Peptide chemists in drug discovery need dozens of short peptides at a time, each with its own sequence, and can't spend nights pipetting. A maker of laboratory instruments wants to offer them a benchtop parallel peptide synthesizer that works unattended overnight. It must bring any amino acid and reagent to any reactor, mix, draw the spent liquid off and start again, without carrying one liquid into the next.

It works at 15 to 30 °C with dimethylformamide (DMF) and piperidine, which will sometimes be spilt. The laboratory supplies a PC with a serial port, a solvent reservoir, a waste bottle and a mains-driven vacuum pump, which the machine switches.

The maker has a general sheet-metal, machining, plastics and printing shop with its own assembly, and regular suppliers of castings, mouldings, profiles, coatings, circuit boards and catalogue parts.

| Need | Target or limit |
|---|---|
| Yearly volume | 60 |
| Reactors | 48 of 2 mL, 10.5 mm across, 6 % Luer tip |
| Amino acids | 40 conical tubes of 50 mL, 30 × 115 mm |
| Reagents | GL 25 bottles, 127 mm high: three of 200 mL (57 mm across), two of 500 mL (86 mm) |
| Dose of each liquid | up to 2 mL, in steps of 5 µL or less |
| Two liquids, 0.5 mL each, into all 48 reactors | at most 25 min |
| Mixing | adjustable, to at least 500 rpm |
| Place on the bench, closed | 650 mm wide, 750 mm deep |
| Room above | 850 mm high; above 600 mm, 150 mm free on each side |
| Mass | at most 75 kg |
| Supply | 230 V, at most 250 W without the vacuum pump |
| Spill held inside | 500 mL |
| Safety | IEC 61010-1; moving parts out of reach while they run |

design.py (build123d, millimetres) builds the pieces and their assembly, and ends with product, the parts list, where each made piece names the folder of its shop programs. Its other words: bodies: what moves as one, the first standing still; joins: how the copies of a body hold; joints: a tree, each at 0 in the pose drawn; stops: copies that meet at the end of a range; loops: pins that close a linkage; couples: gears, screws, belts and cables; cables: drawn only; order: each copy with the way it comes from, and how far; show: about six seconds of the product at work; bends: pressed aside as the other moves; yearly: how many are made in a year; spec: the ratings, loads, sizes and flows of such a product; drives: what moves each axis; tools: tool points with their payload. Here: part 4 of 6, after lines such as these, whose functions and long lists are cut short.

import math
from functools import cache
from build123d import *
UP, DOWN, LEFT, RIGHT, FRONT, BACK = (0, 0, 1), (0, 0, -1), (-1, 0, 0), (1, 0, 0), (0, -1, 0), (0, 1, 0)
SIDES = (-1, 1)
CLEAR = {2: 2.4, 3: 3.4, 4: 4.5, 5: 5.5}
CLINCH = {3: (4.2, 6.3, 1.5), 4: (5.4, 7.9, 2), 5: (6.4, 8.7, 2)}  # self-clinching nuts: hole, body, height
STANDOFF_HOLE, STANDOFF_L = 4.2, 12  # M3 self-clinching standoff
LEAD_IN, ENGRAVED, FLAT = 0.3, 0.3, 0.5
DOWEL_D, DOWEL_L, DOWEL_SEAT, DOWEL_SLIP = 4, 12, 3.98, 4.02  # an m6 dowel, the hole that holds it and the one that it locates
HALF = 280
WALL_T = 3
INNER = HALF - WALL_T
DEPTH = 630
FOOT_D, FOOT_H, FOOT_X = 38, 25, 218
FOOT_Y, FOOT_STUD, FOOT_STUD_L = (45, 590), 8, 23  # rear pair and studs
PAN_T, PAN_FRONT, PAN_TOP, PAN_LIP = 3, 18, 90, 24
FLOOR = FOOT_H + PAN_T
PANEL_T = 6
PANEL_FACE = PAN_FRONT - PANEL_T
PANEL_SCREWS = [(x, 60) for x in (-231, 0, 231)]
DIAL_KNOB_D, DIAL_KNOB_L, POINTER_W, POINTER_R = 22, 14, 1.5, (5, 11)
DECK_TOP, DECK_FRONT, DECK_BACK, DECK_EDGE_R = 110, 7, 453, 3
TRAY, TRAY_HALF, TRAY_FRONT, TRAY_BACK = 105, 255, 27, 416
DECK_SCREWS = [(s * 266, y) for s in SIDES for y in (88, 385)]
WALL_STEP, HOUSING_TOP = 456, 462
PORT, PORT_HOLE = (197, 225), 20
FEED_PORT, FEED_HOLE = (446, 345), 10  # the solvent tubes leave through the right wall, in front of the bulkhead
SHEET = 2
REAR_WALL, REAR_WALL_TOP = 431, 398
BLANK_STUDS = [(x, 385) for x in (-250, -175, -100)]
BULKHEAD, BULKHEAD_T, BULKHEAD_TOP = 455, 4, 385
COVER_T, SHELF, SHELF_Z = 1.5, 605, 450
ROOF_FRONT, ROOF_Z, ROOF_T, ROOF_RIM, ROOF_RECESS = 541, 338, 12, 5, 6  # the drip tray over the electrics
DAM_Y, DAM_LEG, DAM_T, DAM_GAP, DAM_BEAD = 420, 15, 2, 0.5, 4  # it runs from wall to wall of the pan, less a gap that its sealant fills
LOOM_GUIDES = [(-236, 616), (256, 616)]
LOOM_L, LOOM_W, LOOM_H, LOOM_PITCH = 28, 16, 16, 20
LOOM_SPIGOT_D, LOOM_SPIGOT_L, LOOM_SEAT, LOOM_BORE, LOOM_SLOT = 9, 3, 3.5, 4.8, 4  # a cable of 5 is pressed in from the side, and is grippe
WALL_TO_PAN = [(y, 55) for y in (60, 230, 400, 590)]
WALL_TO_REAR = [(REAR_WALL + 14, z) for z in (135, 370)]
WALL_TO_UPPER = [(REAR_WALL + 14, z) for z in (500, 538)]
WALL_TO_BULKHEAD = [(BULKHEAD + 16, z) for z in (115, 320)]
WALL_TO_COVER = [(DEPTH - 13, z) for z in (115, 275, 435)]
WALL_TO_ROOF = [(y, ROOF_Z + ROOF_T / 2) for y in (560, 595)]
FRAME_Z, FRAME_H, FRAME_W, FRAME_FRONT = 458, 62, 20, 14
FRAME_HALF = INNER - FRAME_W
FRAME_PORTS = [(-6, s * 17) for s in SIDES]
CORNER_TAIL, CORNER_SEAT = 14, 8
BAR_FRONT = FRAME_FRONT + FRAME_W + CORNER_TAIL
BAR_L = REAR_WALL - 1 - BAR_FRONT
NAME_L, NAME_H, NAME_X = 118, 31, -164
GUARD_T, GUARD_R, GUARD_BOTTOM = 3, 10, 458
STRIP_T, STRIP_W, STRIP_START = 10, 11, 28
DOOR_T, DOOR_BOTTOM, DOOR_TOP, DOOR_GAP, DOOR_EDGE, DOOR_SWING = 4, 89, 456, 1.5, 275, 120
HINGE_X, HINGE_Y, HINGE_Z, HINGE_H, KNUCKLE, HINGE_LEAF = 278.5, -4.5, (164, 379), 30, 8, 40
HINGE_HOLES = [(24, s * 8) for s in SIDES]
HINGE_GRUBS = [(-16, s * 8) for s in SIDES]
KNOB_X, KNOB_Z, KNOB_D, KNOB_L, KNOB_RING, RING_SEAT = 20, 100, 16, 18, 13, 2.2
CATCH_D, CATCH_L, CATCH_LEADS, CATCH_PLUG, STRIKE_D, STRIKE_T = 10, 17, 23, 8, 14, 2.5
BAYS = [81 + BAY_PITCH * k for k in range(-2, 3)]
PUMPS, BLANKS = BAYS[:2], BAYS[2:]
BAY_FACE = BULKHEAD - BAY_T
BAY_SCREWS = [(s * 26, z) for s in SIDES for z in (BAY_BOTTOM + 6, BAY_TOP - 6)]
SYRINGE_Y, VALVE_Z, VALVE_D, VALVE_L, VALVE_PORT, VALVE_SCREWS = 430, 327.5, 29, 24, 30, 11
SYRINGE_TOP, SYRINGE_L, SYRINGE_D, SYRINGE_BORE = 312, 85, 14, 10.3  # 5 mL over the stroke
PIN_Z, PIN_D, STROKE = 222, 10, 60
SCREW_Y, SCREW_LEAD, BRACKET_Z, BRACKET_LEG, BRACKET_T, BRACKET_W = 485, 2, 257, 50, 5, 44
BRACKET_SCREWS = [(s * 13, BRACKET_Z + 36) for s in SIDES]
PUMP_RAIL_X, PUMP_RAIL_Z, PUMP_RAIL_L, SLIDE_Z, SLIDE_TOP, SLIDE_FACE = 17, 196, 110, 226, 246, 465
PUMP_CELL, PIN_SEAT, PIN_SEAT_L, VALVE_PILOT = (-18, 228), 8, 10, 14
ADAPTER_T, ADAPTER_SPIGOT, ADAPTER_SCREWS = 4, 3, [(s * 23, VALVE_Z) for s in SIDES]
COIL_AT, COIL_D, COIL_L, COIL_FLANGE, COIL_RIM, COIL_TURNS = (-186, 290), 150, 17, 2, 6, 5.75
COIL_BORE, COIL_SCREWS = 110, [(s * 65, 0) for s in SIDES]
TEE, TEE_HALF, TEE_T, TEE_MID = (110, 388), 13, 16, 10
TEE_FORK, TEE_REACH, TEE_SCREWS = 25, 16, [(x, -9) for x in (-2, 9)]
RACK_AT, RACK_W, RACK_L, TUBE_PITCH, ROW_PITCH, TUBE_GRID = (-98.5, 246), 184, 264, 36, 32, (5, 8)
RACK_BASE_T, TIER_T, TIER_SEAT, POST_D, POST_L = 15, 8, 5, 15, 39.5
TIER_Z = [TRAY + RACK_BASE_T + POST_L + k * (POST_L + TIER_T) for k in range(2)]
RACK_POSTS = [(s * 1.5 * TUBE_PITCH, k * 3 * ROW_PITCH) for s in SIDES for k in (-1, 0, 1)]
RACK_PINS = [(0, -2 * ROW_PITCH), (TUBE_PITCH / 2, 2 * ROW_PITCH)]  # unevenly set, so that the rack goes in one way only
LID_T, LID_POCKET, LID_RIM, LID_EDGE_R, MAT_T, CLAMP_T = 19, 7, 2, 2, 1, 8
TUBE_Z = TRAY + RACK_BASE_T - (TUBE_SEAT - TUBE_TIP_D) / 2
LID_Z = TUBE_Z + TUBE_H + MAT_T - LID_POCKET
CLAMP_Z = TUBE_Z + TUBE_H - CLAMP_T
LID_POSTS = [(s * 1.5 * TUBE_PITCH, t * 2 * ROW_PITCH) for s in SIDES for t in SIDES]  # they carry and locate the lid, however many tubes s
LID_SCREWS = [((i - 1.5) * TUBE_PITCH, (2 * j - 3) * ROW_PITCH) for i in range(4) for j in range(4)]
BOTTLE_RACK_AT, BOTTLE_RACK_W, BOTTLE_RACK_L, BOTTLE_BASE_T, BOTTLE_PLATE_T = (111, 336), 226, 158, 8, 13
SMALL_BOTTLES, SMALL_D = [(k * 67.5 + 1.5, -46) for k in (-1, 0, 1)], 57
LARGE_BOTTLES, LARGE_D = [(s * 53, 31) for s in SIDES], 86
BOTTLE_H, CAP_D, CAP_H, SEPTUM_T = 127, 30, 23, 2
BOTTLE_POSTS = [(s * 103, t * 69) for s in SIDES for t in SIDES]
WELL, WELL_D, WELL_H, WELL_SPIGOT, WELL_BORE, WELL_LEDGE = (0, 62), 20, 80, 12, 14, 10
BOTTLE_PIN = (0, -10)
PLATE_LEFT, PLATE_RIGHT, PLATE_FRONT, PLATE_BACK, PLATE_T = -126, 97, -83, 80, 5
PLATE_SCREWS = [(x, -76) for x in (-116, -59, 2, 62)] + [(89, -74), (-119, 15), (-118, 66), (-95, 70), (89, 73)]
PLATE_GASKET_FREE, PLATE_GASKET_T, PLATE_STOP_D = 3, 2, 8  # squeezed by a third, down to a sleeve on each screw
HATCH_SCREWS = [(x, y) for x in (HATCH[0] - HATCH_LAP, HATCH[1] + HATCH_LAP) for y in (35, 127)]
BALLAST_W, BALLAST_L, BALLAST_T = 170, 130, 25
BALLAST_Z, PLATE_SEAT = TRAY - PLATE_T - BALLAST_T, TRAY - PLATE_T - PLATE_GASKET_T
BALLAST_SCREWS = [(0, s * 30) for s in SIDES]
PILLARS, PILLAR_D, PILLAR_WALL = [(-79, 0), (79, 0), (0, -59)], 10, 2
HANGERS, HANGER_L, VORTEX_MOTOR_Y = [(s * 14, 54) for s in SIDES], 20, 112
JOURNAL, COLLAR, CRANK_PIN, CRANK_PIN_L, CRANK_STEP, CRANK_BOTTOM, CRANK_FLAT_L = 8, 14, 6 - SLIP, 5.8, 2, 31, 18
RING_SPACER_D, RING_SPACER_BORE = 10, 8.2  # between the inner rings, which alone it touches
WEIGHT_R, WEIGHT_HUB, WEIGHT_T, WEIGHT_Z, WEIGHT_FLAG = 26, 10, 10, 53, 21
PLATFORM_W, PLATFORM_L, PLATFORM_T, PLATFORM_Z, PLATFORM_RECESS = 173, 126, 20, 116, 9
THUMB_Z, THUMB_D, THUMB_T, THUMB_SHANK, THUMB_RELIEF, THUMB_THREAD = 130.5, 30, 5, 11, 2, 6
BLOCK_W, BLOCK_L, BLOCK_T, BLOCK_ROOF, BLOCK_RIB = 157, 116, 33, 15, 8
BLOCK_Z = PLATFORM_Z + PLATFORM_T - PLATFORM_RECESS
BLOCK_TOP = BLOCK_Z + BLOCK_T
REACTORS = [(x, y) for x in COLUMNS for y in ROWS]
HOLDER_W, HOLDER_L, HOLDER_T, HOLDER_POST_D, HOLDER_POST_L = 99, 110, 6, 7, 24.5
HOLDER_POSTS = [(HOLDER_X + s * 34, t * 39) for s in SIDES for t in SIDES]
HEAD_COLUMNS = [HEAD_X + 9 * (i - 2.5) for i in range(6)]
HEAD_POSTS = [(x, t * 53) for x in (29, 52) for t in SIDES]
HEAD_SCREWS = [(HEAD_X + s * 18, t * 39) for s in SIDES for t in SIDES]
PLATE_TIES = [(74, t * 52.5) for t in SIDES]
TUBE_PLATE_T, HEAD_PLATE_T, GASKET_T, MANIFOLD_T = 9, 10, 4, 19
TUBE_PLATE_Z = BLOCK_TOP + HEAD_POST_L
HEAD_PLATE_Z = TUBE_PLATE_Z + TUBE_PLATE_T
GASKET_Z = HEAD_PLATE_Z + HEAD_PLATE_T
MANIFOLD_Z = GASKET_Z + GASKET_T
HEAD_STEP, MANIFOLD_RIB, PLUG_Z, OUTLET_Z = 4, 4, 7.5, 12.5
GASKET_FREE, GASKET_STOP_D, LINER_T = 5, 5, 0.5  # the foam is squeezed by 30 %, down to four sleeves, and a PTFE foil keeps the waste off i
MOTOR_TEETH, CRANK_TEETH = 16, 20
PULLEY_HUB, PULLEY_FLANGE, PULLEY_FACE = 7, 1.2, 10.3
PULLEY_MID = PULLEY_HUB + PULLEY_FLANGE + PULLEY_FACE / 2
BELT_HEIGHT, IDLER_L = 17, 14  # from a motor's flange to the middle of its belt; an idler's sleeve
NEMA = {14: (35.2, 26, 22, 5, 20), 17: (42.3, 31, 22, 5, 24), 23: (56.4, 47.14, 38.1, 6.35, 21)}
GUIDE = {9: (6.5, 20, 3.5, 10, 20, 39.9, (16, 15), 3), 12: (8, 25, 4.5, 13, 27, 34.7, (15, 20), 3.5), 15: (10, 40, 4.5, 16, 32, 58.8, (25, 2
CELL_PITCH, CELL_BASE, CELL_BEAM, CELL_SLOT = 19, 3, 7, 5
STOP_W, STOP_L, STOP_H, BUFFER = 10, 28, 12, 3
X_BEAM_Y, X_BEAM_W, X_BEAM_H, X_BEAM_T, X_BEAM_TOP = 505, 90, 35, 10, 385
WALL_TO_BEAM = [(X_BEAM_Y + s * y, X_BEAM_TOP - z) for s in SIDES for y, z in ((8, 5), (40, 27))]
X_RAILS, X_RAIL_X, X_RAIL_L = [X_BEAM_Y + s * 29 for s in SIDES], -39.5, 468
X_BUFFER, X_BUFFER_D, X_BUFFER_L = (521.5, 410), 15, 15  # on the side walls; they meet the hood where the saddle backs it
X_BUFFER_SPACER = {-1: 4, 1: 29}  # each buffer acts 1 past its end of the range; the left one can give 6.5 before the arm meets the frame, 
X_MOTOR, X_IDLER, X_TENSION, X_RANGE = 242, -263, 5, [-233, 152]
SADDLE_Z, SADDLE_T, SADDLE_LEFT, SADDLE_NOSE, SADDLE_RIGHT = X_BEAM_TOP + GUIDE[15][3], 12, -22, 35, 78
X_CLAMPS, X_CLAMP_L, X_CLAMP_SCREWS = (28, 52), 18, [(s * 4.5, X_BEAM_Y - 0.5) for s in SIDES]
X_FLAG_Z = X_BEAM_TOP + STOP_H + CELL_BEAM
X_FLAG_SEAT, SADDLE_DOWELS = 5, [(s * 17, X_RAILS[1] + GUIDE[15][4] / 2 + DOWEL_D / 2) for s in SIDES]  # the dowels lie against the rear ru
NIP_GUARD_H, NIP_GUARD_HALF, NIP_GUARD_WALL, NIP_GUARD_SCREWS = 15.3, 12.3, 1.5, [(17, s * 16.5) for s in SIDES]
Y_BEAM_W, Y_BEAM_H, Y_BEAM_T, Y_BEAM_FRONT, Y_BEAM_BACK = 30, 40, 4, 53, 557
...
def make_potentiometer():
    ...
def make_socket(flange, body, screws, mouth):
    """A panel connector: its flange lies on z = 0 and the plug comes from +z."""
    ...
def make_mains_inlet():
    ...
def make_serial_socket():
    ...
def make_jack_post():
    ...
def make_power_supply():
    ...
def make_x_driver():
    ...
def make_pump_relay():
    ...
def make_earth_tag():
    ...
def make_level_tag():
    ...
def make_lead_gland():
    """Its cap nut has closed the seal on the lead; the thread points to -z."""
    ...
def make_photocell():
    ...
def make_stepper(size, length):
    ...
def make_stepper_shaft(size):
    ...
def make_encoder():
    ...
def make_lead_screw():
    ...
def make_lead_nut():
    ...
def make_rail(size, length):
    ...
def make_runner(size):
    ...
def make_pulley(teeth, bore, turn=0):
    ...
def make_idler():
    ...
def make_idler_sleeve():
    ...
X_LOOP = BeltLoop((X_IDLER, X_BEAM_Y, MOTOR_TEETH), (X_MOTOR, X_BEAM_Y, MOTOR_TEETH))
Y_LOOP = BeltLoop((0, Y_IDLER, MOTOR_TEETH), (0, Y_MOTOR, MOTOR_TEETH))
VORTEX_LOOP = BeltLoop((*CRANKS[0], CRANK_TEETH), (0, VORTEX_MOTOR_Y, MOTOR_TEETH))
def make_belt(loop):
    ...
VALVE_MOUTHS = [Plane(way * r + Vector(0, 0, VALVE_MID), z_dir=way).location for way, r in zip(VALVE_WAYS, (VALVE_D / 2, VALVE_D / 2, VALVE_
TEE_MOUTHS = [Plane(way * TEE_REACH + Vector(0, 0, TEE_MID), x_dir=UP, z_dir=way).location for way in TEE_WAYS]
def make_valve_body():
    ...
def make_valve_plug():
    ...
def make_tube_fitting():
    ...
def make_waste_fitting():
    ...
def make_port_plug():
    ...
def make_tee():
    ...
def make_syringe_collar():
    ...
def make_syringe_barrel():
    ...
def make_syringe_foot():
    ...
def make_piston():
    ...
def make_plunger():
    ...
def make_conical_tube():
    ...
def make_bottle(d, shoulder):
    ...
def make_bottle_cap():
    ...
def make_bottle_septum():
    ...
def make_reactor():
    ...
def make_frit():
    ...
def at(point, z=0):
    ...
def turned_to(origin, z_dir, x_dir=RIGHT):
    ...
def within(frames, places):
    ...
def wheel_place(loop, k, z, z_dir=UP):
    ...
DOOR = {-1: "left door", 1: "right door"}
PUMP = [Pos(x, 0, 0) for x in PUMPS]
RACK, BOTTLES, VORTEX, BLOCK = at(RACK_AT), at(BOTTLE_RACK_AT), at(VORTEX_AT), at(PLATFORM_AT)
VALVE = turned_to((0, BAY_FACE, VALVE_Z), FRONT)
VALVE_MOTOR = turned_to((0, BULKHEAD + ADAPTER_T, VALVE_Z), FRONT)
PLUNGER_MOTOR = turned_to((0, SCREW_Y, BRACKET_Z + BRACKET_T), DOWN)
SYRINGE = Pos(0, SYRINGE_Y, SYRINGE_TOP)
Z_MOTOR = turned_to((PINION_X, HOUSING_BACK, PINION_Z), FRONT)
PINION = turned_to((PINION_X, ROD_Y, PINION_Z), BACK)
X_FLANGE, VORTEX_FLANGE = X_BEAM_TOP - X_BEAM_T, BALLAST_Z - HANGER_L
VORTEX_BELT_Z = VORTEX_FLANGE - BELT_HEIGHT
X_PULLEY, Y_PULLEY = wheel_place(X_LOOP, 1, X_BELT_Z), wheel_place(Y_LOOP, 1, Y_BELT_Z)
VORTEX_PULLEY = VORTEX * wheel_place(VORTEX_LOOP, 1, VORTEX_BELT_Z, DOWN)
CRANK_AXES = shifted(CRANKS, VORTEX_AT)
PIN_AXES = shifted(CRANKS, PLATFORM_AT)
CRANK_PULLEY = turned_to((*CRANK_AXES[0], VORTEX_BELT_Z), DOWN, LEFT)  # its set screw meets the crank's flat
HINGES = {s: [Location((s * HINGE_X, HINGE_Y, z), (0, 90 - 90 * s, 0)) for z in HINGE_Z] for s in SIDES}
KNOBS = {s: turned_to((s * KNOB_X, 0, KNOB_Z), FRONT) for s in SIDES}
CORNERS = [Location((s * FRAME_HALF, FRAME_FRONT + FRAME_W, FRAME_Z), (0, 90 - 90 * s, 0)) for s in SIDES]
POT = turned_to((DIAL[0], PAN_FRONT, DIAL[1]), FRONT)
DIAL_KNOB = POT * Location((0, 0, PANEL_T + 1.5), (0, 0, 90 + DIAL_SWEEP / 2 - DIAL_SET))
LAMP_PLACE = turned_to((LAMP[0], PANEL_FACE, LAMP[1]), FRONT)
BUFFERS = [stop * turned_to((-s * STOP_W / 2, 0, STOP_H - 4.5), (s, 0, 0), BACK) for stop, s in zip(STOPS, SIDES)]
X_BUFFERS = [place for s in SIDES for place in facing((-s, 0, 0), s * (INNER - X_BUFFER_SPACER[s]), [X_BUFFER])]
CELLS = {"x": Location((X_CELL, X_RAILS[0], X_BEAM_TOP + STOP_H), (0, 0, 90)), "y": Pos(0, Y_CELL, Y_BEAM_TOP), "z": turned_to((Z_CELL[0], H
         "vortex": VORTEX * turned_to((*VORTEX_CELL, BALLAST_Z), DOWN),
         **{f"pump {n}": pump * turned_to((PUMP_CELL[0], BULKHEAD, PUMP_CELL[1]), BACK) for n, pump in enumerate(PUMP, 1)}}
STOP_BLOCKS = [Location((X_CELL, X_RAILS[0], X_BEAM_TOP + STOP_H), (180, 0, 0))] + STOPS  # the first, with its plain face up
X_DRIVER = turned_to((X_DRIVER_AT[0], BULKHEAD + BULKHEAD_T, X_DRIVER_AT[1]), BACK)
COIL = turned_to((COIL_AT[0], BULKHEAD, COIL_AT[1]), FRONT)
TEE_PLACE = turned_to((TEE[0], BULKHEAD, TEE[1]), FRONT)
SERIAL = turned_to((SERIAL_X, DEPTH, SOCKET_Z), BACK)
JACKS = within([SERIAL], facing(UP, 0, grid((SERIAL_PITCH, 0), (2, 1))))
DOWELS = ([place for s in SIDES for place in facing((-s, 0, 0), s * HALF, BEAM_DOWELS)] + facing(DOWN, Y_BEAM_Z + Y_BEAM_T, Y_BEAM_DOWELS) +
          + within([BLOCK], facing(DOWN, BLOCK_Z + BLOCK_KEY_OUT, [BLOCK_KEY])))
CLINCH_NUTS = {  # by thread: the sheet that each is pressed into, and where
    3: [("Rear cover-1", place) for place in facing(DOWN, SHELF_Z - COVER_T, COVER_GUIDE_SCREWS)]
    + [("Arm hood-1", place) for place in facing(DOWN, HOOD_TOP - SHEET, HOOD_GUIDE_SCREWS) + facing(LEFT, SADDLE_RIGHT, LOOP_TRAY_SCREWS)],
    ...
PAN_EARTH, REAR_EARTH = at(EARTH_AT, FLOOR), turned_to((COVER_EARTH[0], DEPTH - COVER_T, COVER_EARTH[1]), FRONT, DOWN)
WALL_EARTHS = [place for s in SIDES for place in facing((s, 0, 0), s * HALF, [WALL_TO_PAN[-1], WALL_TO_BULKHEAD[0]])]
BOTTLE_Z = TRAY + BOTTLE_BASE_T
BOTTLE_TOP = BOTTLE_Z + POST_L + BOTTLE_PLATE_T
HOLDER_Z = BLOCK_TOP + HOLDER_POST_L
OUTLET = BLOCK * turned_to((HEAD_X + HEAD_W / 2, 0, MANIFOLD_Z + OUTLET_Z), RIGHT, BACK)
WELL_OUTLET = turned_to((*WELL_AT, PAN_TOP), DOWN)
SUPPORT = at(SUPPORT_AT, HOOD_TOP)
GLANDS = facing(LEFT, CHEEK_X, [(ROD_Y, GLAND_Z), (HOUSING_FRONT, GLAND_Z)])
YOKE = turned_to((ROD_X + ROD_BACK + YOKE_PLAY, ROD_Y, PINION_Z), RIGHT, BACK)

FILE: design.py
# Every screw: what it holds, the body it moves with, its kind, thread and length, and where its head bears.
# Set screws, and the screws in metal on arm, pumps and vortexer, go in with threadlocker, and those in the deck with sealant; neither is drawn
SCREWS = []


def fasten(role, body, kind, d, length, places):
    SCREWS.append((role, body, f"{kind} screw M{d}x{length}" if kind not in ("Tapping", "Wood") else f"{kind} screw {d}x{length}", places))


def grub(place, reach, z):
    """The top of a set screw that lies along a hub's x axis."""
    return place * turned_to((reach, 0, z), (math.copysign(1, reach), 0, 0), BACK)


def cell_screws(name):
    return within([CELLS[name]], facing(UP, CELL_BASE, CELL_HOLES))


def fasten_rail(role, body, length, places, runner, axis):
    """The screws that the runner covers go in by themselves, once it is slid aside."""
    covered = [abs(place.position.dot(Vector(axis)) - runner) < 35 for place in places]
    for name, wanted in ((role, False), (f"{role}, covered", True)):
        fasten(name, body, "Cap", 3, length, [place for place, hidden in zip(places, covered) if hidden == wanted])


GRUB_Z = PULLEY_HUB / 2 - PULLEY_MID
fasten("front panel", "frame", "Countersunk", 5, 12, facing(FRONT, PANEL_FACE, PANEL_SCREWS))
fasten("deck", "frame", "Countersunk", 5, 25, facing(UP, DECK_TOP, DECK_SCREWS))
fasten("dial", "dial", "Set", 3, 8, [grub(DIAL_KNOB, -DIAL_KNOB_D / 2, 7.5)])
fasten("supply", "frame", "Button", 4, 6, facing(DOWN, FOOT_H, shifted(SUPPLY_HOLES, SUPPLY_AT)))
fasten("relay", "frame", "Cap", 4, 8, facing(UP, FLOOR + RELAY_BASE, shifted(RELAY_HOLES, RELAY_AT)))
fasten("earthing", "frame", "Button", 4, 10, within(WALL_EARTHS, [Pos(0, 0, TOOTHED_T)]))
fasten("hatch", "frame", "Button", 4, 6, within([VORTEX], facing(DOWN, FOOT_H - COVER_T, HATCH_SCREWS)))
fasten("sockets", "frame", "Button", 3, 6, facing(BACK, DEPTH + 3, SOCKET_SCREWS))
for s in SIDES:
    out = (s, 0, 0)
    for part, points in (("pan", WALL_TO_PAN[:-1]), ("rear wall", WALL_TO_REAR), ("upper panel", WALL_TO_UPPER), ("bulkhead", WALL_TO_BULKHEAD[1:]), ("rear cover", WALL_TO_COVER), ("frame", WALL_TO_FRAME)):
        fasten(part, "frame", "Button", 4, 10 if part == "frame" else 8, facing(out, s * HALF, points))
    fasten("roof", "frame", "Button", 4, 12, facing(out, s * HALF, WALL_TO_ROOF))
    fasten("x buffers", "frame", "Button", 4, 6 + X_BUFFER_SPACER[s], facing(out, s * HALF, [X_BUFFER]))
    fasten("x beam", "frame", "Button", 5, 12, facing(out, s * HALF, WALL_TO_BEAM))
    fasten("guard strips", "frame", "Button", 3, 12, facing(out, s * HALF, WALL_TO_STRIPS))
    fasten("hinges", "frame", "Countersunk", 3, 6, within(HINGES[s], facing(RIGHT, KNUCKLE / 2, HINGE_HOLES)))
    fasten(f"hinge clamps {s}", DOOR[s], "Set", 4, 4, within(HINGES[s], facing(BACK, 2 * DOOR_T - HINGE_Y, HINGE_GRUBS)))  # drawn without the pad that spreads their load on the acrylic
    fasten(f"knob {s}", DOOR[s], "Countersunk", 4, 12, facing(BACK, DOOR_T + STRIKE_T, [(s * KNOB_X, KNOB_Z)]))
fasten("corners", "frame", "Cap", 4, 20, within(CORNERS, facing(RIGHT, CORNER_SEAT, FRAME_PORTS)))
fasten("guard", "frame", "Button", 3, 12, GUARD_SCREWS)
fasten("loom guides", "frame", "Cap", 3, 30, facing(UP, HOUSING_TOP + LOOM_H - LOOM_SEAT, COVER_GUIDE_SCREWS))
fasten("bays", "frame", "Button", 4, 14, facing(FRONT, BAY_FACE, [p for x in BAYS for p in shifted(BAY_SCREWS, (x, 0))]))
fasten("tee", "frame", "Cap", 3, 20, within([TEE_PLACE], facing(UP, TEE_T, TEE_SCREWS)))
fasten("spool", "frame", "Cap", 4, 16, within([COIL], facing(UP, COIL_L + COIL_FLANGE - 7, COIL_SCREWS)))
fasten("x driver", "frame", "Cap", 4, 8, within([X_DRIVER], facing(UP, X_DRIVER_BASE, X_DRIVER_HOLES)))
fasten("boards", "frame", "Button", 3, 8, [place * Pos(0, 0, STANDOFF_L + BOARD_T) for place in STANDOFFS])
for n, pump in enumerate(PUMP, 1):
    fasten_rail(f"pump rail {n}", "frame", 8, within([pump], facing(BACK, BULKHEAD + GUIDE[9][0] - GUIDE[9][2], [(PUMP_RAIL_X, PUMP_RAIL_Z + z) for z in rail_holes(9, PUMP_RAIL_L)])), SLIDE_Z, UP)
    fasten(f"pump cell {n}", "frame", "Cap", 3, 8, cell_screws(f"pump {n}"))
    fasten(f"slide {n}", f"plunger {n}", "Cap", 3, 20, within([pump], facing(BACK, SLIDE_SEAT, SLIDE_SCREWS)))
    fasten(f"nut {n}", f"plunger {n}", "Cap", 3, 8, within([pump], facing(UP, SLIDE_TOP + 3.5, NUT_SCREWS)))
    fasten(f"bracket {n}", "frame", "Button", 4, 10, within([pump], facing(BACK, BULKHEAD + BRACKET_T, BRACKET_SCREWS)))
    fasten(f"plunger motor {n}", "frame", "Cap", 3, 8, within([pump], facing(DOWN, BRACKET_Z, bolt_square(17, (0, SCREW_Y)))))
    fasten(f"valve motor {n}", "frame", "Countersunk", 3, 8, within([pump * VALVE_MOTOR], facing(UP, ADAPTER_T, bolt_square(14))))
    fasten(f"adapter {n}", "frame", "Cap", 3, 10, within([pump], facing(BACK, BULKHEAD + ADAPTER_T, ADAPTER_SCREWS)))
    fasten(f"valve {n}", "frame", "Cap", 2, 30, within([pump * VALVE], facing(UP, VALVE_L - 2, grid((2 * VALVE_SCREWS, 0), (2, 1)))))
    fasten(f"plunger {n}", f"plunger {n}", "Button", 3, 12, within([pump], facing(FRONT, SYRINGE_Y - 3, [(0, PIN_Z)])))
fasten("rack", "frame", "Cap", 5, 100, within([RACK], facing(UP, TIER_Z[1] + TIER_T - TIER_SEAT, RACK_POSTS)))
fasten("lid posts", "frame", "Button", 4, 16, within([RACK], facing(DOWN, TIER_Z[1], LID_POSTS)))
fasten("lid", "frame", "Countersunk", 4, 20, within([RACK], facing(UP, LID_Z + LID_T, LID_SCREWS)))
fasten("bottle rack", "frame", "Countersunk", 4, 60, within([BOTTLES], facing(UP, BOTTLE_TOP, BOTTLE_POSTS)))
fasten("pillars", "frame", "Cap", 5, 60, within([VORTEX], facing(DOWN, FOOT_H, PILLARS)))
fasten("hangers", "frame", "Cap", 5, 30, within([VORTEX], facing(DOWN, VORTEX_FLANGE - PAN_T, HANGERS)))
fasten("vortex motor", "frame", "Cap", 3, 6, within([VORTEX], facing(DOWN, VORTEX_FLANGE - PAN_T, bolt_square(17, (0, VORTEX_MOTOR_Y)))))
fasten("vortex pulley", "vortex rotor", "Set", 3, 4, [grub(VORTEX_PULLEY, 6, GRUB_Z)])
fasten("vortex cell", "frame", "Cap", 3, 8, cell_screws("vortex"))
fasten("vortex plate", "frame", "Countersunk", 4, 16, within([VORTEX], facing(UP, TRAY, PLATE_SCREWS)))
fasten("vortex plate", "frame", "Countersunk", 5, 12, within([VORTEX], facing(UP, TRAY, BALLAST_SCREWS)))
fasten("crank pulley", "crank 1", "Set", 3, 4, [grub(CRANK_PULLEY, JOURNAL / 2 - FLAT + 4, GRUB_Z)])
for n, (axis, pin) in enumerate(zip(CRANK_AXES, PIN_AXES), 1):
    fasten(f"weight {n}", f"crank {n}", "Set", 4, 6, [grub(at(axis, WEIGHT_Z), FLAT - JOURNAL / 2 - 6, WEIGHT_T / 2)])
    fasten("platform", f"crank {n}", "Button", 3, 8, [at(pin, PLATFORM_Z + 6.8)])
fasten("holder posts", "platform", "Cap", 3, 25, within([BLOCK], facing(DOWN, BLOCK_TOP - BLOCK_ROOF, HOLDER_POSTS)))
fasten("holder", "platform", "Button", 3, 12, within([BLOCK], facing(UP, HOLDER_Z + HOLDER_T, HOLDER_POSTS)))
fasten("tube plate", "platform", "Countersunk", 3, 16, within([BLOCK], facing(UP, HEAD_PLATE_Z, HEAD_POSTS)))
fasten("head", "platform", "Cap", 3, 30, within([BLOCK], facing(DOWN, TUBE_PLATE_Z, HEAD_SCREWS)))
fasten("head posts", "platform", "Countersunk", 3, 40, within([BLOCK], facing(DOWN, BLOCK_Z, HEAD_POSTS)))
fasten_rail("x rails", "frame", 10, facing(UP, X_BEAM_TOP + GUIDE[15][0] - GUIDE[15][2], X_RAIL_SCREWS), 0, RIGHT)
fasten("nip guards", "frame", "Countersunk", 3, 8, within(NIP_GUARDS, facing(UP, 3, NIP_GUARD_SCREWS)))
fasten("x cell", "frame", "Cap", 3, 20, cell_screws("x"))
fasten("x motor", "frame", "Cap", 5, 14, facing(DOWN, X_FLANGE - 5, bolt_square(23, (X_MOTOR, X_BEAM_Y))))
fasten("x pulley", "x rotor", "Set", 3, 4, [grub(X_PULLEY, NEMA[23][3] / 2 + 3.5, GRUB_Z)])
fasten("x clamps", "arm", "Tapping", 2.9, 22, facing(UP, Y_BEAM_Z, [p for x in X_CLAMPS for p in shifted(X_CLAMP_SCREWS, (x, 0))]))
fasten("saddle", "arm", "Cap", 3, 12, facing(UP, Y_BEAM_Z - 3.5, SADDLE_SCREWS))
fasten("y beam", "arm", "Cap", 5, 14, facing(UP, Y_BEAM_Z + Y_BEAM_T, Y_BEAM_BOLTS))
fasten_rail("y rail", "arm", 8, facing(RIGHT, Y_BEAM_W / 2 + GUIDE[12][0] - GUIDE[12][2], Y_RAIL_SCREWS), Y_SLIDE, BACK)
fasten("y stops", "arm", "Cap", 3, 12, facing(RIGHT, Y_BEAM_W / 2 + STOP_H - 4, Y_STOP_SCREWS))
fasten("y cell", "arm", "Cap", 3, 8, cell_screws("y"))
fasten("y idler", "arm", "Button", 5, 40, [Pos(0, Y_IDLER, Y_BELT_Z + IDLER_L / 2)])
fasten("y motor", "arm", "Cap", 3, 8, facing(UP, Y_BEAM_TOP + Y_PLATE_T, bolt_square(17, (0, Y_MOTOR))))
fasten("y motor plate", "arm", "Button", 4, 8, facing(UP, Y_BEAM_TOP + Y_PLATE_T, Y_PLATE_SCREWS))
fasten("y pulley", "y rotor", "Set", 3, 4, [grub(Y_PULLEY, 6, GRUB_Z)])
fasten("end plate", "arm", "Button", 4, 10, facing(FRONT, NOSE_FACE - END_T, [END_SCREW]))
fasten("end plate", "arm", "Cap", 2, 8, facing(FRONT, NOSE_FACE - END_T, END_PINS))
fasten("arm cover", "arm", "Button", 3, 5, facing(LEFT, ARM_LEFT, ARM_COVER_SCREWS))
fasten("arm board", "arm", "Cap", 3, 16, facing(UP, Y_BEAM_Z + ARM_SPACER + BOARD_T, ARM_BOARD_SCREWS))
fasten("hood", "arm", "Button", 3, 6, facing(LEFT, SADDLE_LEFT - SHEET, HOOD_SCREWS) + facing(RIGHT, SADDLE_RIGHT + SHEET, HOOD_SCREWS))
fasten("hood guides", "arm", "Cap", 3, 16, facing(UP, HOOD_TOP + LOOM_H - LOOM_SEAT, HOOD_GUIDE_SCREWS))
fasten("loop tray", "arm", "Button", 3, 5, facing(RIGHT, SADDLE_RIGHT + SHEET + LOOP_TRAY_T, LOOP_TRAY_SCREWS))
fasten("support foot", "arm", "Cap", 3, 8, within([SUPPORT], facing(DOWN, -SHEET, SUPPORT_SCREWS)))
fasten("support", "arm", "Set", 3, 5, [grub(SUPPORT, -SUPPORT_D / 2 - 5, SUPPORT_FOOT_H / 2)])
fasten("cheek", "carriage", "Countersunk", 3, 8, facing(RIGHT, HOUSING_LEFT - 1, CHEEK_SCREWS))
fasten("y clamp", "carriage", "Wood", 3, 16, facing(RIGHT, HOUSING_LEFT, [(y, Y_BELT_Z) for y in Y_CLAMP_SCREWS]))
fasten("z housing", "carriage", "Button", 4, 45, facing(RIGHT, HOUSING_RIGHT, HOUSING_SCREWS))
fasten("lead shelf", "carriage", "Button", 3, 6, facing(RIGHT, HOUSING_RIGHT + LEAD_SHELF_T, LEAD_SHELF_SCREWS))
fasten("z motor", "carriage", "Cap", 3, 50, facing(FRONT, HOUSING_FRONT + 7, Z_MOTOR_SCREWS))
fasten("z cell", "carriage", "Cap", 3, 8, cell_screws("z"))
fasten("pinion", "z rotor", "Set", 3, 4, [grub(PINION, PINION_HUB_D / 2, PINION_GRUB)])
fasten("probe", "rod", "Set", 4, 10, [grub(Pos(ROD_X, ROD_Y, PROBE_GRUB), ROD_BACK + 10, 0)])


def way_of(place):
    return tuple(round(c, 4) + 0.0 for c in place.z_axis.direction)


def screw_places(piece):
    return [place for _, _, name, places in SCREWS if name == piece for place in places]


def screw_copies():
    """Role, body, name and outward direction of every screw."""
    count = {}
    for role, body, piece, places in SCREWS:
        for place in places:
            count[piece] = count.get(piece, 0) + 1
            yield role, body, f"{piece}-{count[piece]}", way_of(place)


CAPPED = [place for role, _, _, places in SCREWS if role in ("front panel", "deck") for place in places]


if __name__ == "__main__":
    foot, foot_nut, grommet, screw_cap, clinch_nut = make_foot(), make_hex_nut(FOOT_STUD, 13, 6.8), make_grommet(PORT_HOLE, 8, 2.5, WALL_T), make_screw_cap(), {d: make_clinch_nut(d) for d in CLINCH}
    standoff, stud, nut_m3, washer = sleeve(STANDOFF_HOLE, 3, STANDOFF_L), make_stud(3, 8), make_hex_nut(3, 5.5, 2.4), sleeve(9, 3.2, 0.8)
    earth_stud, earth_tag, earth_nut, toothed_washer = make_stud(4, 10), make_earth_tag(), make_hex_nut(4, 7, 3.2), make_toothed_washer()
    strike, v_ring, plate_stop = make_door_strike(), make_v_ring(), sleeve(PLATE_STOP_D, 4.3, PLATE_GASKET_T)
    side_bar, corner, guard_strip, guard_block, loom_guide = make_side_bar(), make_frame_corner(), make_guard_strip(), make_guard_block(), make_loom_guide()
    door, door_knob, grip_ring, hinge_base, hinge_clamp, catch = make_door(), make_door_knob(), make_grip_ring(), make_hinge_base(), make_hinge_clamp(), make_door_catch()
    blank_plate, pump_plate, bracket, slide, drive_pin, adapter = make_blank_plate(), make_pump_plate(), make_pump_bracket(), make_pump_slide(), make_drive_pin(), make_valve_adapter()
    short_motor, arm_motor, valve_motor, shaft_17, shaft_14, encoder = make_stepper(17, 34), make_stepper(17, 40), make_stepper(14, 34), make_stepper_shaft(17), make_stepper_shaft(14), make_encoder()
    lead_screw, lead_nut, pump_rail, pump_runner, x_rail, x_runner = make_lead_screw(), make_lead_nut(), make_rail(9, PUMP_RAIL_L), make_runner(9), make_rail(15, X_RAIL_L), make_runner(15)
    valve_body, valve_plug, fitting, port_plug = make_valve_body(), make_valve_plug(), make_tube_fitting(), make_port_plug()
    collar, barrel, syringe_foot, piston, plunger = make_syringe_collar(), make_syringe_barrel(), make_syringe_foot(), make_piston(), make_plunger()
    syringe_ring, waste_fitting, nylon_screw, jack_post, jack_nut = sleeve(SYRINGE_D + 1.4, SYRINGE_D, 1.5), make_waste_fitting(), make_nylon_screw(), make_jack_post(), make_hex_nut(JACK_D, 4.75, 1.6)
    lid_post, septum, locating_pin, bearing_cup, nip_guard, x_buffer = make_lid_post(), make_bottle_septum(), make_pin(DOWEL_D, DOWEL_L), make_bearing_cup(), make_nip_guard(), make_x_buffer()
    tier, post, tube, dowel, flag_pin = make_rack_tier(), make_rack_post(), make_conical_tube(), make_pin(6, 16), make_pin(2, 16)
    small_bottle, large_bottle, bottle_cap = make_bottle(SMALL_D, 80), make_bottle(LARGE_D, 68), make_bottle_cap()
    pillar, hanger, crank, weight, e_clip = make_pillar(), make_hanger(), make_crank(), make_counterweight(), make_e_clip()
    inner, outer = {size: make_inner_ring(size) for size in BEARINGS}, {size: make_outer_ring(size, flanged=size == 688) for size in BEARINGS}
    motor_pulley, idler, idler_sleeve = make_pulley(MOTOR_TEETH, NEMA[17][3]), make_idler(), make_idler_sleeve()
    holder_post, head_post, reactor, frit, gasket_stop = make_holder_post(), make_head_post(), make_reactor(), make_frit(), sleeve(GASKET_STOP_D, 3.2, GASKET_T)
    stop_block, buffer, photocell, x_clamp, drive_board, board_spacer = make_stop_block(), make_buffer(), make_photocell(), make_x_belt_clamp(), make_drive_board(), sleeve(6, 3.2, ARM_SPACER)
    tube_sleeve, thin_nut, lead_gland = sleeve(LOOM_BORE + 0.2, HOSE_D, LOOM_H + LOOM_SPIGOT_L), make_hex_nut(6, 10, THIN_NUT_H), make_lead_gland()
    ring_spacer = sleeve(RING_SPACER_D, RING_SPACER_BORE, BALLAST_T - 2 * BEARINGS[688][3])
    base_bearings = facing(DOWN, CRANK_SHOULDER, CRANK_AXES) + facing(UP, BALLAST_Z, CRANK_AXES)
    pinion_bearing = turned_to((PINION_X, PINION_BEARING, PINION_Z), FRONT)
    probe, insert = Pos(ROD_X, ROD_Y, PROBE_Z), revolved((3, 0), (INSERT_D / 2, 0), (INSERT_D / 2, -INSERT_L), (3, -INSERT_L))

    assembly = Compound(children=[
        Location() * make_base_pan(),  # Base pan-1
        *[Pos(s * FOOT_X, y, FOOT_H) * foot for y in FOOT_Y for s in SIDES],  # Foot
        *[Pos(s * FOOT_X, y, FLOOR) * foot_nut for y in FOOT_Y for s in SIDES],  # Foot nut
        VORTEX * Pos(0, 0, FOOT_H - COVER_T) * make_hatch(),  # Hatch-1
        Pos(0, DAM_Y, FLOOR) * make_floor_dam(),  # Floor dam-1
        Pos(0, DAM_Y, FLOOR) * make_dam_seal(),  # Dam seal-1
        Location() * make_front_panel(),  # Front panel-1
        *[place * screw_cap for place in CAPPED],  # Screw cap
        LAMP_PLACE * make_lamp(),  # Lamp-1
        LAMP_PLACE * make_lamp_lens(),  # Lamp lens-1
        LAMP_PLACE * Pos(0, 0, -PANEL_T - 3) * make_hex_nut(12, 15, 3),  # Lamp nut-1
        POT * make_potentiometer(),  # Potentiometer-1
        POT * Pos(0, 0, -1.8) * make_pin(6, 20.8),  # Potentiometer shaft-1

        POT * Pos(0, 0, PANEL_T + 1) * make_hex_nut(8, 11, 2),  # Potentiometer nut-1
        POT * Pos(0, 0, PANEL_T) * make_dial_scale(),  # Dial scale-1
        DIAL_KNOB * make_dial_knob(),  # Dial knob-1
        at(SUPPLY_AT, FLOOR) * make_power_supply(),  # Power supply-1
        at(RELAY_AT, FLOOR) * make_pump_relay(),  # Vacuum pump relay-1
        *[place * earth_stud for place in (PAN_EARTH * Pos(0, 0, -PAN_T), REAR_EARTH * Pos(0, 0, -COVER_T))],  # Earth stud
        *[place * toothed_washer for place in (PAN_EARTH, REAR_EARTH, *WALL_EARTHS)],  # Toothed washer
        *[place * Pos(0, 0, TOOTHED_T) * earth_tag for place in (PAN_EARTH, PAN_EARTH * Location((0, 0, TAG_T), (0, 0, 90)), REAR_EARTH)],  # Earth tag
        *[place * Pos(0, 0, TOOTHED_T + tags * TAG_T) * earth_nut for place, tags in ((PAN_EARTH, 2), (REAR_EARTH, 1))],  # Earth nut
        turned_to((INLET_X, DEPTH, SOCKET_Z), BACK) * make_mains_inlet(),  # Mains inlet-1
        turned_to((OUTLET_X, DEPTH, SOCKET_Z), BACK) * make_socket((35, 28), (32, 24.3, 22), grid((40, 0), (2, 1)), (0, 0, 30.6, 22.8)),  # Vacuum pump outlet-1
        SERIAL * make_serial_socket(),  # Serial socket-1
        *[place * Pos(0, 0, 1) * jack_post for place in JACKS],  # Jack post
        *[place * Pos(0, 0, -PAN_T - 1.6) * jack_nut for place in JACKS],  # Jack nut
        *[place * grommet for place in (at(WELL_AT, FOOT_H), turned_to((INNER, *PORT), RIGHT, BACK))],  # Grommet
        turned_to((HALF, *FEED_PORT), LEFT, BACK) * make_grommet(FEED_HOLE, 7, 1.5, WALL_T),  # Small grommet-1
        Location() * make_deck(),  # Deck-1
        *[turned_to((s * KNOB_X, DECK_FRONT, KNOB_Z), FRONT) * catch for s in SIDES],  # Door catch
        *[at(point, TRAY - 10) * dowel for point in shifted(RACK_PINS, RACK_AT) + shifted([BOTTLE_PIN], BOTTLE_RACK_AT)],  # Rack dowel
        at(WELL_AT, TRAY) * make_wash_well(),  # Wash well-1
        at(WELL_AT, TRAY + WELL_LEDGE) * make_wash_cup(),  # Wash cup-1
        Pos(-HALF, 0, 0) * make_left_wall(),  # Left wall-1
        Pos(INNER, 0, 0) * make_right_wall(),  # Right wall-1
        Location() * make_rear_wall(),  # Rear wall-1
        Location() * make_window_blank(),  # Window blank-1
        *[place * stud for place in facing(BACK, REAR_WALL, BLANK_STUDS)],  # Stud
        *[place * nut_m3 for place in facing(BACK, REAR_WALL + 2 * SHEET, BLANK_STUDS)],  # Nut
        Location() * make_upper_panel(),  # Upper panel-1
        Location() * make_bulkhead(),  # Bulkhead-1
        turned_to((0, BULKHEAD, (PAN_TOP + DECK_TOP) / 2), FRONT) * make_deck_seal(),  # Deck seal-1
        COIL * make_coil_spool(),  # Coil spool-1
        X_DRIVER * make_x_driver(),  # X driver-1
        Pos(0, 0, ROOF_Z) * make_bay_roof(),  # Bay roof-1
        Location() * make_rear_cover(),  # Rear cover-1
        Location() * make_loop_trough(),  # Loop trough-1
        *[place * clinch_nut[3] for _, place in CLINCH_NUTS[3]],  # Clinch nut M3
        *[place * clinch_nut[4] for _, place in CLINCH_NUTS[4]],  # Clinch nut M4
        *[place * clinch_nut[5] for _, place in CLINCH_NUTS[5]],  # Clinch nut M5
        *[place * standoff for place in STANDOFFS],  # Standoff
        *[place * loom_guide for place in [at(p, HOUSING_TOP) for p in LOOM_GUIDES] + [at(p, HOOD_TOP) for p in HOOD_GUIDES]],  # Loom guide
        *[at(p, z - LOOM_SPIGOT_L) * tube_sleeve for p, z in ((LOOM_GUIDES[1], HOUSING_TOP), (HOOD_GUIDES[1], HOOD_TOP))],  # Tube sleeve
        MAIN_PLACE * make_main_board(),  # Main board-1
        *[place * drive_board for place in (*PUMP_BOARD_PLACES, X_BOARD_PLACE, ARM_BOARD_PLACE)],  # Drive board
        Pos(0, FRAME_FRONT + FRAME_W, FRAME_Z) * make_fascia(),  # Fascia-1
        *[place * corner for place in CORNERS],  # Frame corner
        *[Location((s * FRAME_HALF, BAR_FRONT + BAR_L / 2, FRAME_Z), (0, 0, 90 * s)) * side_bar for s in SIDES],  # Side bar
        turned_to((NAME_X, FRAME_FRONT, FRAME_Z), FRONT) * make_name_plate(),  # Name plate-1
        Location() * make_guard(),  # Guard-1
        *[Pos(s * (INNER - STRIP_T / 2), 0, 0) * guard_strip for s in SIDES],  # Guard strip
        *[Pos(s * (INNER - STRIP_T / 2), 0, GUARD_BOTTOM) * guard_block for s in SIDES],  # Guard block
        *[Location((0, DOOR_T / 2, 0), (0, 0, 90 - 90 * s)) * door for s in SIDES],  # Door
        *[place * hinge_base for s in SIDES for place in HINGES[s]],  # Hinge base
        *[place * hinge_clamp for s in SIDES for place in HINGES[s]],  # Hinge clamp
        *[KNOBS[s] * door_knob for s in SIDES],  # Door knob
        *[KNOBS[s] * Pos(0, 0, KNOB_RING) * grip_ring for s in SIDES],  # Grip ring
        *[turned_to((s * KNOB_X, DOOR_T, KNOB_Z), BACK) * strike for s in SIDES],  # Door strike

        *[Pos(x, 0, 0) * blank_plate for x in BLANKS],  # Blank plate
        *[pump * pump_plate for pump in PUMP],  # Pump plate
        *[pump * turned_to((PUMP_RAIL_X, BULKHEAD, PUMP_RAIL_Z), BACK, UP) * pump_rail for pump in PUMP],  # Pump rail
        *[pump * turned_to((PUMP_RAIL_X, BULKHEAD, SLIDE_Z), BACK, UP) * pump_runner for pump in PUMP],  # Pump runner
        *[pump * slide for pump in PUMP],  # Pump slide
        *[pump * turned_to((0, SLIDE_FACE, PIN_Z), FRONT) * drive_pin for pump in PUMP],  # Drive pin
        *[pump * Pos(0, BULKHEAD, BRACKET_Z) * bracket for pump in PUMP],  # Pump bracket
        *[pump * PLUNGER_MOTOR * short_motor for pump in PUMP],  # Plunger motor
        *[pump * PLUNGER_MOTOR * lead_screw for pump in PUMP],  # Lead screw
        *[pump * Pos(0, SCREW_Y, SLIDE_TOP) * lead_nut for pump in PUMP],  # Lead nut
        *[pump * VALVE_MOTOR * adapter for pump in PUMP],  # Valve adapter
        *[pump * VALVE_MOTOR * valve_motor for pump in PUMP],  # Valve motor
        *[pump * VALVE_MOTOR * shaft_14 for pump in PUMP],  # Valve motor shaft
        *[pump * VALVE_MOTOR * Pos(0, 0, -34) * encoder for pump in PUMP],  # Valve encoder
        *[pump * VALVE * valve_body for pump in PUMP],  # Valve body
        *[pump * VALVE * valve_plug for pump in PUMP],  # Valve plug
        *[place * fitting for place in within([pump * VALVE for pump in PUMP], VALVE_MOUTHS[:2]) + within([TEE_PLACE], TEE_MOUTHS)],  # Tube fitting
        *[pump * SYRINGE * collar for pump in PUMP],  # Syringe collar
        *[pump * SYRINGE * barrel for pump in PUMP],  # Syringe barrel
        *[pump * SYRINGE * syringe_foot for pump in PUMP],  # Syringe foot
        *[pump * SYRINGE * Pos(0, 0, 7.5 - SYRINGE_L) * syringe_ring for pump in PUMP],  # Syringe ring
        *[pump * SYRINGE * piston for pump in PUMP],  # Piston
        *[pump * SYRINGE * plunger for pump in PUMP],  # Plunger
        TEE_PLACE * make_tee(),  # Tube tee-1

        RACK * Pos(0, 0, TRAY) * make_rack_base(),  # Rack base-1
        *[RACK * Pos(0, 0, z) * tier for z in TIER_Z],  # Rack tier
        *[RACK * at(point, z - POST_L) * post for z in TIER_Z for point in RACK_POSTS],  # Rack post
        *[RACK * at(point, TIER_Z[1] + TIER_T) * lid_post for point in LID_POSTS],  # Lid post
        *[RACK * at(point, TUBE_Z) * tube for point in TUBES],  # Conical tube
        RACK * Pos(0, 0, LID_Z) * make_rack_lid(),  # Rack lid-1
        RACK * Pos(0, 0, LID_Z + LID_POCKET - MAT_T) * make_septum_mat(),  # Septum mat-1
        RACK * Pos(0, 0, CLAMP_Z) * make_septum_clamp(),  # Septum clamp-1
        BOTTLES * Pos(0, 0, TRAY) * make_bottle_base(),  # Bottle base-1
        *[BOTTLES * at(point, BOTTLE_Z) * post for point in BOTTLE_POSTS],  # Rack post
        BOTTLES * Pos(0, 0, BOTTLE_Z + POST_L) * make_bottle_plate(),  # Bottle plate-1
        *[BOTTLES * at(point, BOTTLE_Z) * small_bottle for point in SMALL_BOTTLES],  # Small bottle
        *[BOTTLES * at(point, BOTTLE_Z) * large_bottle for point in LARGE_BOTTLES],  # Large bottle
        *[BOTTLES * at(point, BOTTLE_Z + BOTTLE_H) * septum for point in SMALL_BOTTLES + LARGE_BOTTLES],  # Bottle septum
        *[BOTTLES * at(point, BOTTLE_Z + BOTTLE_H + SEPTUM_T) * bottle_cap for point in SMALL_BOTTLES + LARGE_BOTTLES],  # Bottle cap

        VORTEX * Pos(0, 0, BALLAST_Z) * make_ballast(),  # Ballast-1
        *[VORTEX * at(point, FLOOR) * pillar for point in PILLARS],  # Pillar
        *[VORTEX * at(point, VORTEX_FLANGE) * hanger for point in HANGERS],  # Hanger
        VORTEX * Pos(0, 0, VORTEX_FLANGE - PAN_T) * make_vortex_motor_plate(),  # Vortex motor plate-1
        VORTEX * turned_to((0, VORTEX_MOTOR_Y, VORTEX_FLANGE), DOWN) * short_motor,  # Vortex motor-1
        VORTEX_PULLEY * Pos(0, 0, -BELT_HEIGHT) * shaft_17,  # Vortex motor shaft-1
        *[place * motor_pulley for place in (VORTEX_PULLEY, Y_PULLEY)],  # Motor pulley
        CRANK_PULLEY * make_pulley(CRANK_TEETH, JOURNAL, 180 - VORTEX_LOOP.phase(0)),  # Crank pulley-1
        VORTEX * Pos(0, 0, VORTEX_BELT_Z) * make_belt(VORTEX_LOOP),  # Vortex belt-1
        *[at(axis, CRANK_SHOULDER) * crank for axis in CRANK_AXES],  # Crank
        *[place * inner[688] for place in base_bearings],  # Crank bearing inner
        *[place * outer[688] for place in base_bearings],  # Crank bearing outer
        *[at(axis, BALLAST_Z + BEARINGS[688][3]) * ring_spacer for axis in CRANK_AXES],  # Ring spacer
        *[at(axis, BALLAST_Z - 0.75) * e_clip for axis in CRANK_AXES],  # Crank clip
        *[at(axis, WEIGHT_Z) * weight for axis in CRANK_AXES],  # Counterweight
        VORTEX * Pos(0, 0, TRAY - PLATE_T) * make_vortex_plate(),  # Vortex plate-1
        VORTEX * Pos(0, 0, PLATE_SEAT - (PLATE_GASKET_FREE - PLATE_GASKET_T) / 2) * make_plate_gasket(),  # Plate gasket-1
        *[VORTEX * at(point, PLATE_SEAT) * plate_stop for point in PLATE_SCREWS],  # Plate stop
        *[at(axis, TRAY) * v_ring for axis in CRANK_AXES],  # Crank seal
        BLOCK * Pos(0, 0, PLATFORM_Z) * make_platform(),  # Platform-1
        *[at(pin, PLATFORM_Z) * inner[626] for pin in PIN_AXES],  # Platform bearing inner
        *[at(pin, PLATFORM_Z) * outer[626] for pin in PIN_AXES],  # Platform bearing outer
        *[at(pin, PLATFORM_Z) * bearing_cup for pin in PIN_AXES],  # Bearing cup
        *[at(pin, PLATFORM_Z + 6) * washer for pin in PIN_AXES],  # Washer
        BLOCK * turned_to((BLOCK_W / 2 + THUMB_SHANK, 0, THUMB_Z), RIGHT, BACK) * make_thumb_screw(),  # Thumb screw-1

        BLOCK * Pos(0, 0, BLOCK_Z) * make_reactor_block(),  # Reactor block-1
        *[BLOCK * at(point, BLOCK_TOP) * holder_post for point in HOLDER_POSTS],  # Holder post
        BLOCK * Pos(0, 0, HOLDER_Z) * make_reactor_holder(),  # Reactor holder-1
        *[BLOCK * at(point, BLOCK_TOP) * reactor for point in REACTORS],  # Reactor
        *[BLOCK * at(point, BLOCK_TOP) * frit for point in REACTORS],  # Frit
        *[BLOCK * at(point, BLOCK_TOP) * head_post for point in HEAD_POSTS],  # Head post
        BLOCK * Pos(0, 0, TUBE_PLATE_Z) * make_tube_plate(),  # Tube plate-1
        BLOCK * Pos(0, 0, HEAD_PLATE_Z) * make_head_plate(),  # Head plate-1
        *[BLOCK * place * nylon_screw for place in facing(DOWN, TUBE_PLATE_Z, PLATE_TIES)],  # Nylon screw
        BLOCK * Pos(0, 0, MANIFOLD_Z - LINER_T / 2 - GASKET_FREE) * make_head_gasket(),  # Head gasket-1
        BLOCK * Pos(0, 0, MANIFOLD_Z - LINER_T) * make_head_liner(),  # Head liner-1
        *[BLOCK * at(point, GASKET_Z) * gasket_stop for point in HEAD_SCREWS],  # Gasket stop
        BLOCK * Pos(0, 0, MANIFOLD_Z) * make_manifold(),  # Manifold-1
        *[BLOCK * place * port_plug for place in facing(FRONT, -BLOCK_L / 2, [(x, MANIFOLD_Z + PLUG_Z) for x in HEAD_COLUMNS])],  # Port plug
        *[place * waste_fitting for place in (OUTLET, WELL_OUTLET)],  # Waste fitting

        Location() * make_x_beam(),  # X beam-1
        *[Pos(X_RAIL_X, y, X_BEAM_TOP) * x_rail for y in X_RAILS],  # X rail
        *[Pos(0, y, X_BEAM_TOP) * x_runner for y in X_RAILS],  # X runner
        *[place * stop_block for place in STOP_BLOCKS],  # Stop block
        *[place * buffer for place in BUFFERS],  # Buffer
        *[place * x_buffer for place in X_BUFFERS],  # X buffer
        turned_to((-INNER, *X_BUFFER), RIGHT, BACK) * sleeve(X_BUFFER_D, CLEAR[4], X_BUFFER_SPACER[-1]),  # Short buffer spacer-1
        turned_to((INNER, *X_BUFFER), LEFT, BACK) * sleeve(X_BUFFER_D, CLEAR[4], X_BUFFER_SPACER[1]),  # Buffer spacer-1
        *[place * locating_pin for place in DOWELS],  # Dowel
        *[place * photocell for place in CELLS.values()],  # Photocell
        Pos(X_MOTOR, X_BEAM_Y, X_FLANGE) * make_stepper(23, 56),  # X motor-1
        X_PULLEY * Pos(0, 0, -BELT_HEIGHT) * make_stepper_shaft(23),  # X motor shaft-1
        Pos(X_MOTOR, X_BEAM_Y, X_FLANGE - 56) * encoder,  # X encoder-1
        X_PULLEY * make_pulley(MOTOR_TEETH, NEMA[23][3]),  # X pulley-1
        *[place * idler for place in (wheel_place(X_LOOP, 0, X_BELT_Z), wheel_place(Y_LOOP, 0, Y_BELT_Z))],  # Idler
        *[place * idler_sleeve for place in (Pos(X_IDLER, X_BEAM_Y, X_BELT_Z), Pos(0, Y_IDLER, Y_BELT_Z))],  # Idler sleeve
        turned_to((X_IDLER, X_BEAM_Y, X_FLANGE), DOWN) * make_hex_nut(5, 8, 4.7),  # Idler nut-1
        Pos(X_IDLER, X_BEAM_Y, X_BELT_Z + IDLER_L / 2) * make_idler_screw(),  # Idler screw-1
        *[place * nip_guard for place in NIP_GUARDS],  # Nip guard
        Pos(0, 0, X_BELT_Z) * make_belt(X_LOOP),  # X belt-1
        Pos(0, 0, SADDLE_Z) * make_saddle(),  # Saddle-1
        *[Pos(x, X_BEAM_Y, SADDLE_Z) * x_clamp for x in X_CLAMPS],  # X belt clamp
        turned_to((SADDLE_NOSE - X_FLAG_SEAT, X_RAILS[0], X_FLAG_Z), RIGHT, BACK) * make_pin(2, 20),  # X flag-1
        *[at(point, Y_BEAM_Z) * board_spacer for point in ARM_BOARD_SCREWS],  # Board spacer

        Location() * make_y_beam(),  # Y beam-1
        Location() * make_beam_nose(),  # Beam nose-1
        Location() * make_end_plate(),  # End plate-1
        turned_to((Y_BEAM_W / 2, Y_RAIL_Y, Y_RAIL_Z), RIGHT, BACK) * make_rail(12, Y_RAIL_L),  # Y rail-1
        turned_to((Y_BEAM_W / 2, Y_SLIDE, Y_RAIL_Z), RIGHT, BACK) * make_runner(12),  # Y runner-1
        Pos(0, Y_IDLER, Y_BEAM_TOP) * sleeve(10, 5.3, BELT_HEIGHT - IDLER_L / 2),  # Idler spacer-1
        Pos(0, 0, Y_BEAM_TOP) * make_y_motor_plate(),  # Y motor plate-1
        *[place * arm_motor for place in (Pos(0, Y_MOTOR, Y_BEAM_TOP), Z_MOTOR)],  # Arm motor
        *[place * shaft_17 for place in (Y_PULLEY * Pos(0, 0, -BELT_HEIGHT), Z_MOTOR)],  # Arm motor shaft
        *[place * Pos(0, 0, -40) * encoder for place in (Pos(0, Y_MOTOR, Y_BEAM_TOP), Z_MOTOR)],  # Arm encoder
        Pos(0, 0, Y_BELT_Z) * make_belt(Y_LOOP),  # Y belt-1
        Location() * make_arm_cover(),  # Arm cover-1
        Location() * make_arm_hood(),  # Arm hood-1
        SUPPORT * make_support_foot(),  # Support foot-1
        SUPPORT * Pos(0, 0, SUPPORT_SEAT) * make_tube_support(),  # Tube support-1
        Location((SADDLE_RIGHT + SHEET + LOOP_TRAY_LEG / 2, 0, LOOP_TRAY_Z), (0, 0, 90)) * make_loop_tray(),  # Loop tray-1

        Location() * make_carriage_cheek(),  # Carriage cheek-1
        Pos(0, Y_CLAMP, Y_BELT_Z) * make_y_belt_clamp(),  # Y belt clamp-1
        Location() * make_z_housing(),  # Z housing-1
        turned_to((HOUSING_RIGHT, LEAD_SHELF_Y, LEAD_SHELF_Z), DOWN) * make_lead_shelf(),  # Lead shelf-1
        YOKE * make_yoke_screw(),  # Yoke screw-1
        YOKE * make_yoke_tip(),  # Yoke tip-1
        turned_to((HOUSING_RIGHT, ROD_Y, PINION_Z), RIGHT, UP) * thin_nut,  # Yoke nut-1
        Pos(ROD_X, ROD_Y, HOUSING_TOP_Z) * make_upper_bush(),  # Upper bush-1
        turned_to((ROD_X, ROD_Y, HOUSING_Z), DOWN) * make_lower_bush(),  # Lower bush-1
        PINION * make_pinion(),  # Pinion-1
        pinion_bearing * inner[623],  # Pinion bearing inner-1
        pinion_bearing * outer[623],  # Pinion bearing outer-1
        Pos(ROD_X, ROD_Y, ROD_BOTTOM) * make_z_rod(),  # Z rod-1
        probe * make_probe_holder(),  # Probe holder-1
        *[place * insert for place in (turned_to((NEEDLE_X, ROD_Y, PROBE_Z), DOWN), GLANDS[0])],  # Probe insert
        turned_to((NEEDLE_X, ROD_Y, PROBE_Z), DOWN, LEFT) * make_level_tag(),  # Level tag-1

        turned_to((NEEDLE_X, ROD_Y, PROBE_Z - LEVEL_TAG_T), DOWN) * thin_nut,  # Tag nut-1
        *[place * lead_gland for place in GLANDS],  # Lead gland
        Pos(NEEDLE_X, ROD_Y, FERRULE_Z) * sleeve(FERRULE_D, HOSE_D, FERRULE_L),  # Ferrule-1
        Pos(NEEDLE_X, ROD_Y, CHUCK_Z) * make_needle_chuck(),  # Needle chuck-1
        Pos(NEEDLE_X, ROD_Y, NEEDLE_TIP) * make_needle(),  # Needle-1
        *[pump * turned_to((PUMP_CELL[0], SLIDE_FACE + 10, PUMP_CELL[1]), FRONT) * flag_pin for pump in PUMP],  # Flag pin
        VORTEX * at(VORTEX_CELL, WEIGHT_Z + 1) * flag_pin,  # Flag pin-3
        Pos(Z_CELL[0], HOUSING_FRONT - CELL_BEAM, PROBE_Z + PROBE_H - 5) * flag_pin,  # Flag pin-4

        *[place * make_screw("Button", 3, 5) for place in screw_places("Button screw M3x5")],  # Button screw M3x5
        *[place * make_screw("Button", 3, 6) for place in screw_places("Button screw M3x6")],  # Button screw M3x6
        *[place * make_screw("Button", 3, 8) for place in screw_places("Button screw M3x8")],  # Button screw M3x8
        *[place * make_screw("Button", 3, 12) for place in screw_places("Button screw M3x12")],  # Button screw M3x12
        *[place * make_screw("Button", 4, 6) for place in screw_places("Button screw M4x6")],  # Button screw M4x6
        *[place * make_screw("Button", 4, 8) for place in screw_places("Button screw M4x8")],  # Button screw M4x8
        *[place * make_screw("Button", 4, 10) for place in screw_places("Button screw M4x10")],  # Button screw M4x10
        *[place * make_screw("Button", 4, 12) for place in screw_places("Button screw M4x12")],  # Button screw M4x12
        *[place * make_screw("Button", 4, 14) for place in screw_places("Button screw M4x14")],  # Button screw M4x14
        *[place * make_screw("Button", 4, 16) for place in screw_places("Button screw M4x16")],  # Button screw M4x16
        *[place * make_screw("Button", 4, 35) for place in screw_places("Button screw M4x35")],  # Button screw M4x35
        *[place * make_screw("Button", 4, 45) for place in screw_places("Button screw M4x45")],  # Button screw M4x45
        *[place * make_screw("Button", 5, 12) for place in screw_places("Button screw M5x12")],  # Button screw M5x12
        *[place * make_screw("Button", 5, 40) for place in screw_places("Button screw M5x40")],  # Button screw M5x40
        *[place * make_screw("Cap", 2, 8) for place in screw_places("Cap screw M2x8")],  # Cap screw M2x8
        *[place * make_screw("Cap", 2, 30) for place in screw_places("Cap screw M2x30")],  # Cap screw M2x30
        *[place * make_screw("Cap", 3, 6) for place in screw_places("Cap screw M3x6")],  # Cap screw M3x6
        *[place * make_screw("Cap", 3, 8) for place in screw_places("Cap screw M3x8")],  # Cap screw M3x8
        *[place * make_screw("Cap", 3, 10) for place in screw_places("Cap screw M3x10")],  # Cap screw M3x10
        *[place * make_screw("Cap", 3, 12) for place in screw_places("Cap screw M3x12")],  # Cap screw M3x12
        *[place * make_screw("Cap", 3, 16) for place in screw_places("Cap screw M3x16")],  # Cap screw M3x16
        *[place * make_screw("Cap", 3, 20) for place in screw_places("Cap screw M3x20")],  # Cap screw M3x20
        *[place * make_screw("Cap", 3, 25) for place in screw_places("Cap screw M3x25")],  # Cap screw M3x25
        *[place * make_screw("Cap", 3, 30) for place in screw_places("Cap screw M3x30")],  # Cap screw M3x30
        *[place * make_screw("Cap", 3, 50) for place in screw_places("Cap screw M3x50")],  # Cap screw M3x50
        *[place * make_screw("Cap", 4, 8) for place in screw_places("Cap screw M4x8")],  # Cap screw M4x8
        *[place * make_screw("Cap", 4, 16) for place in screw_places("Cap screw M4x16")],  # Cap screw M4x16
        *[place * make_screw("Cap", 4, 20) for place in screw_places("Cap screw M4x20")],  # Cap screw M4x20
        *[place * make_screw("Cap", 5, 14) for place in screw_places("Cap screw M5x14")],  # Cap screw M5x14
        *[place * make_screw("Cap", 5, 30) for place in screw_places("Cap screw M5x30")],  # Cap screw M5x30
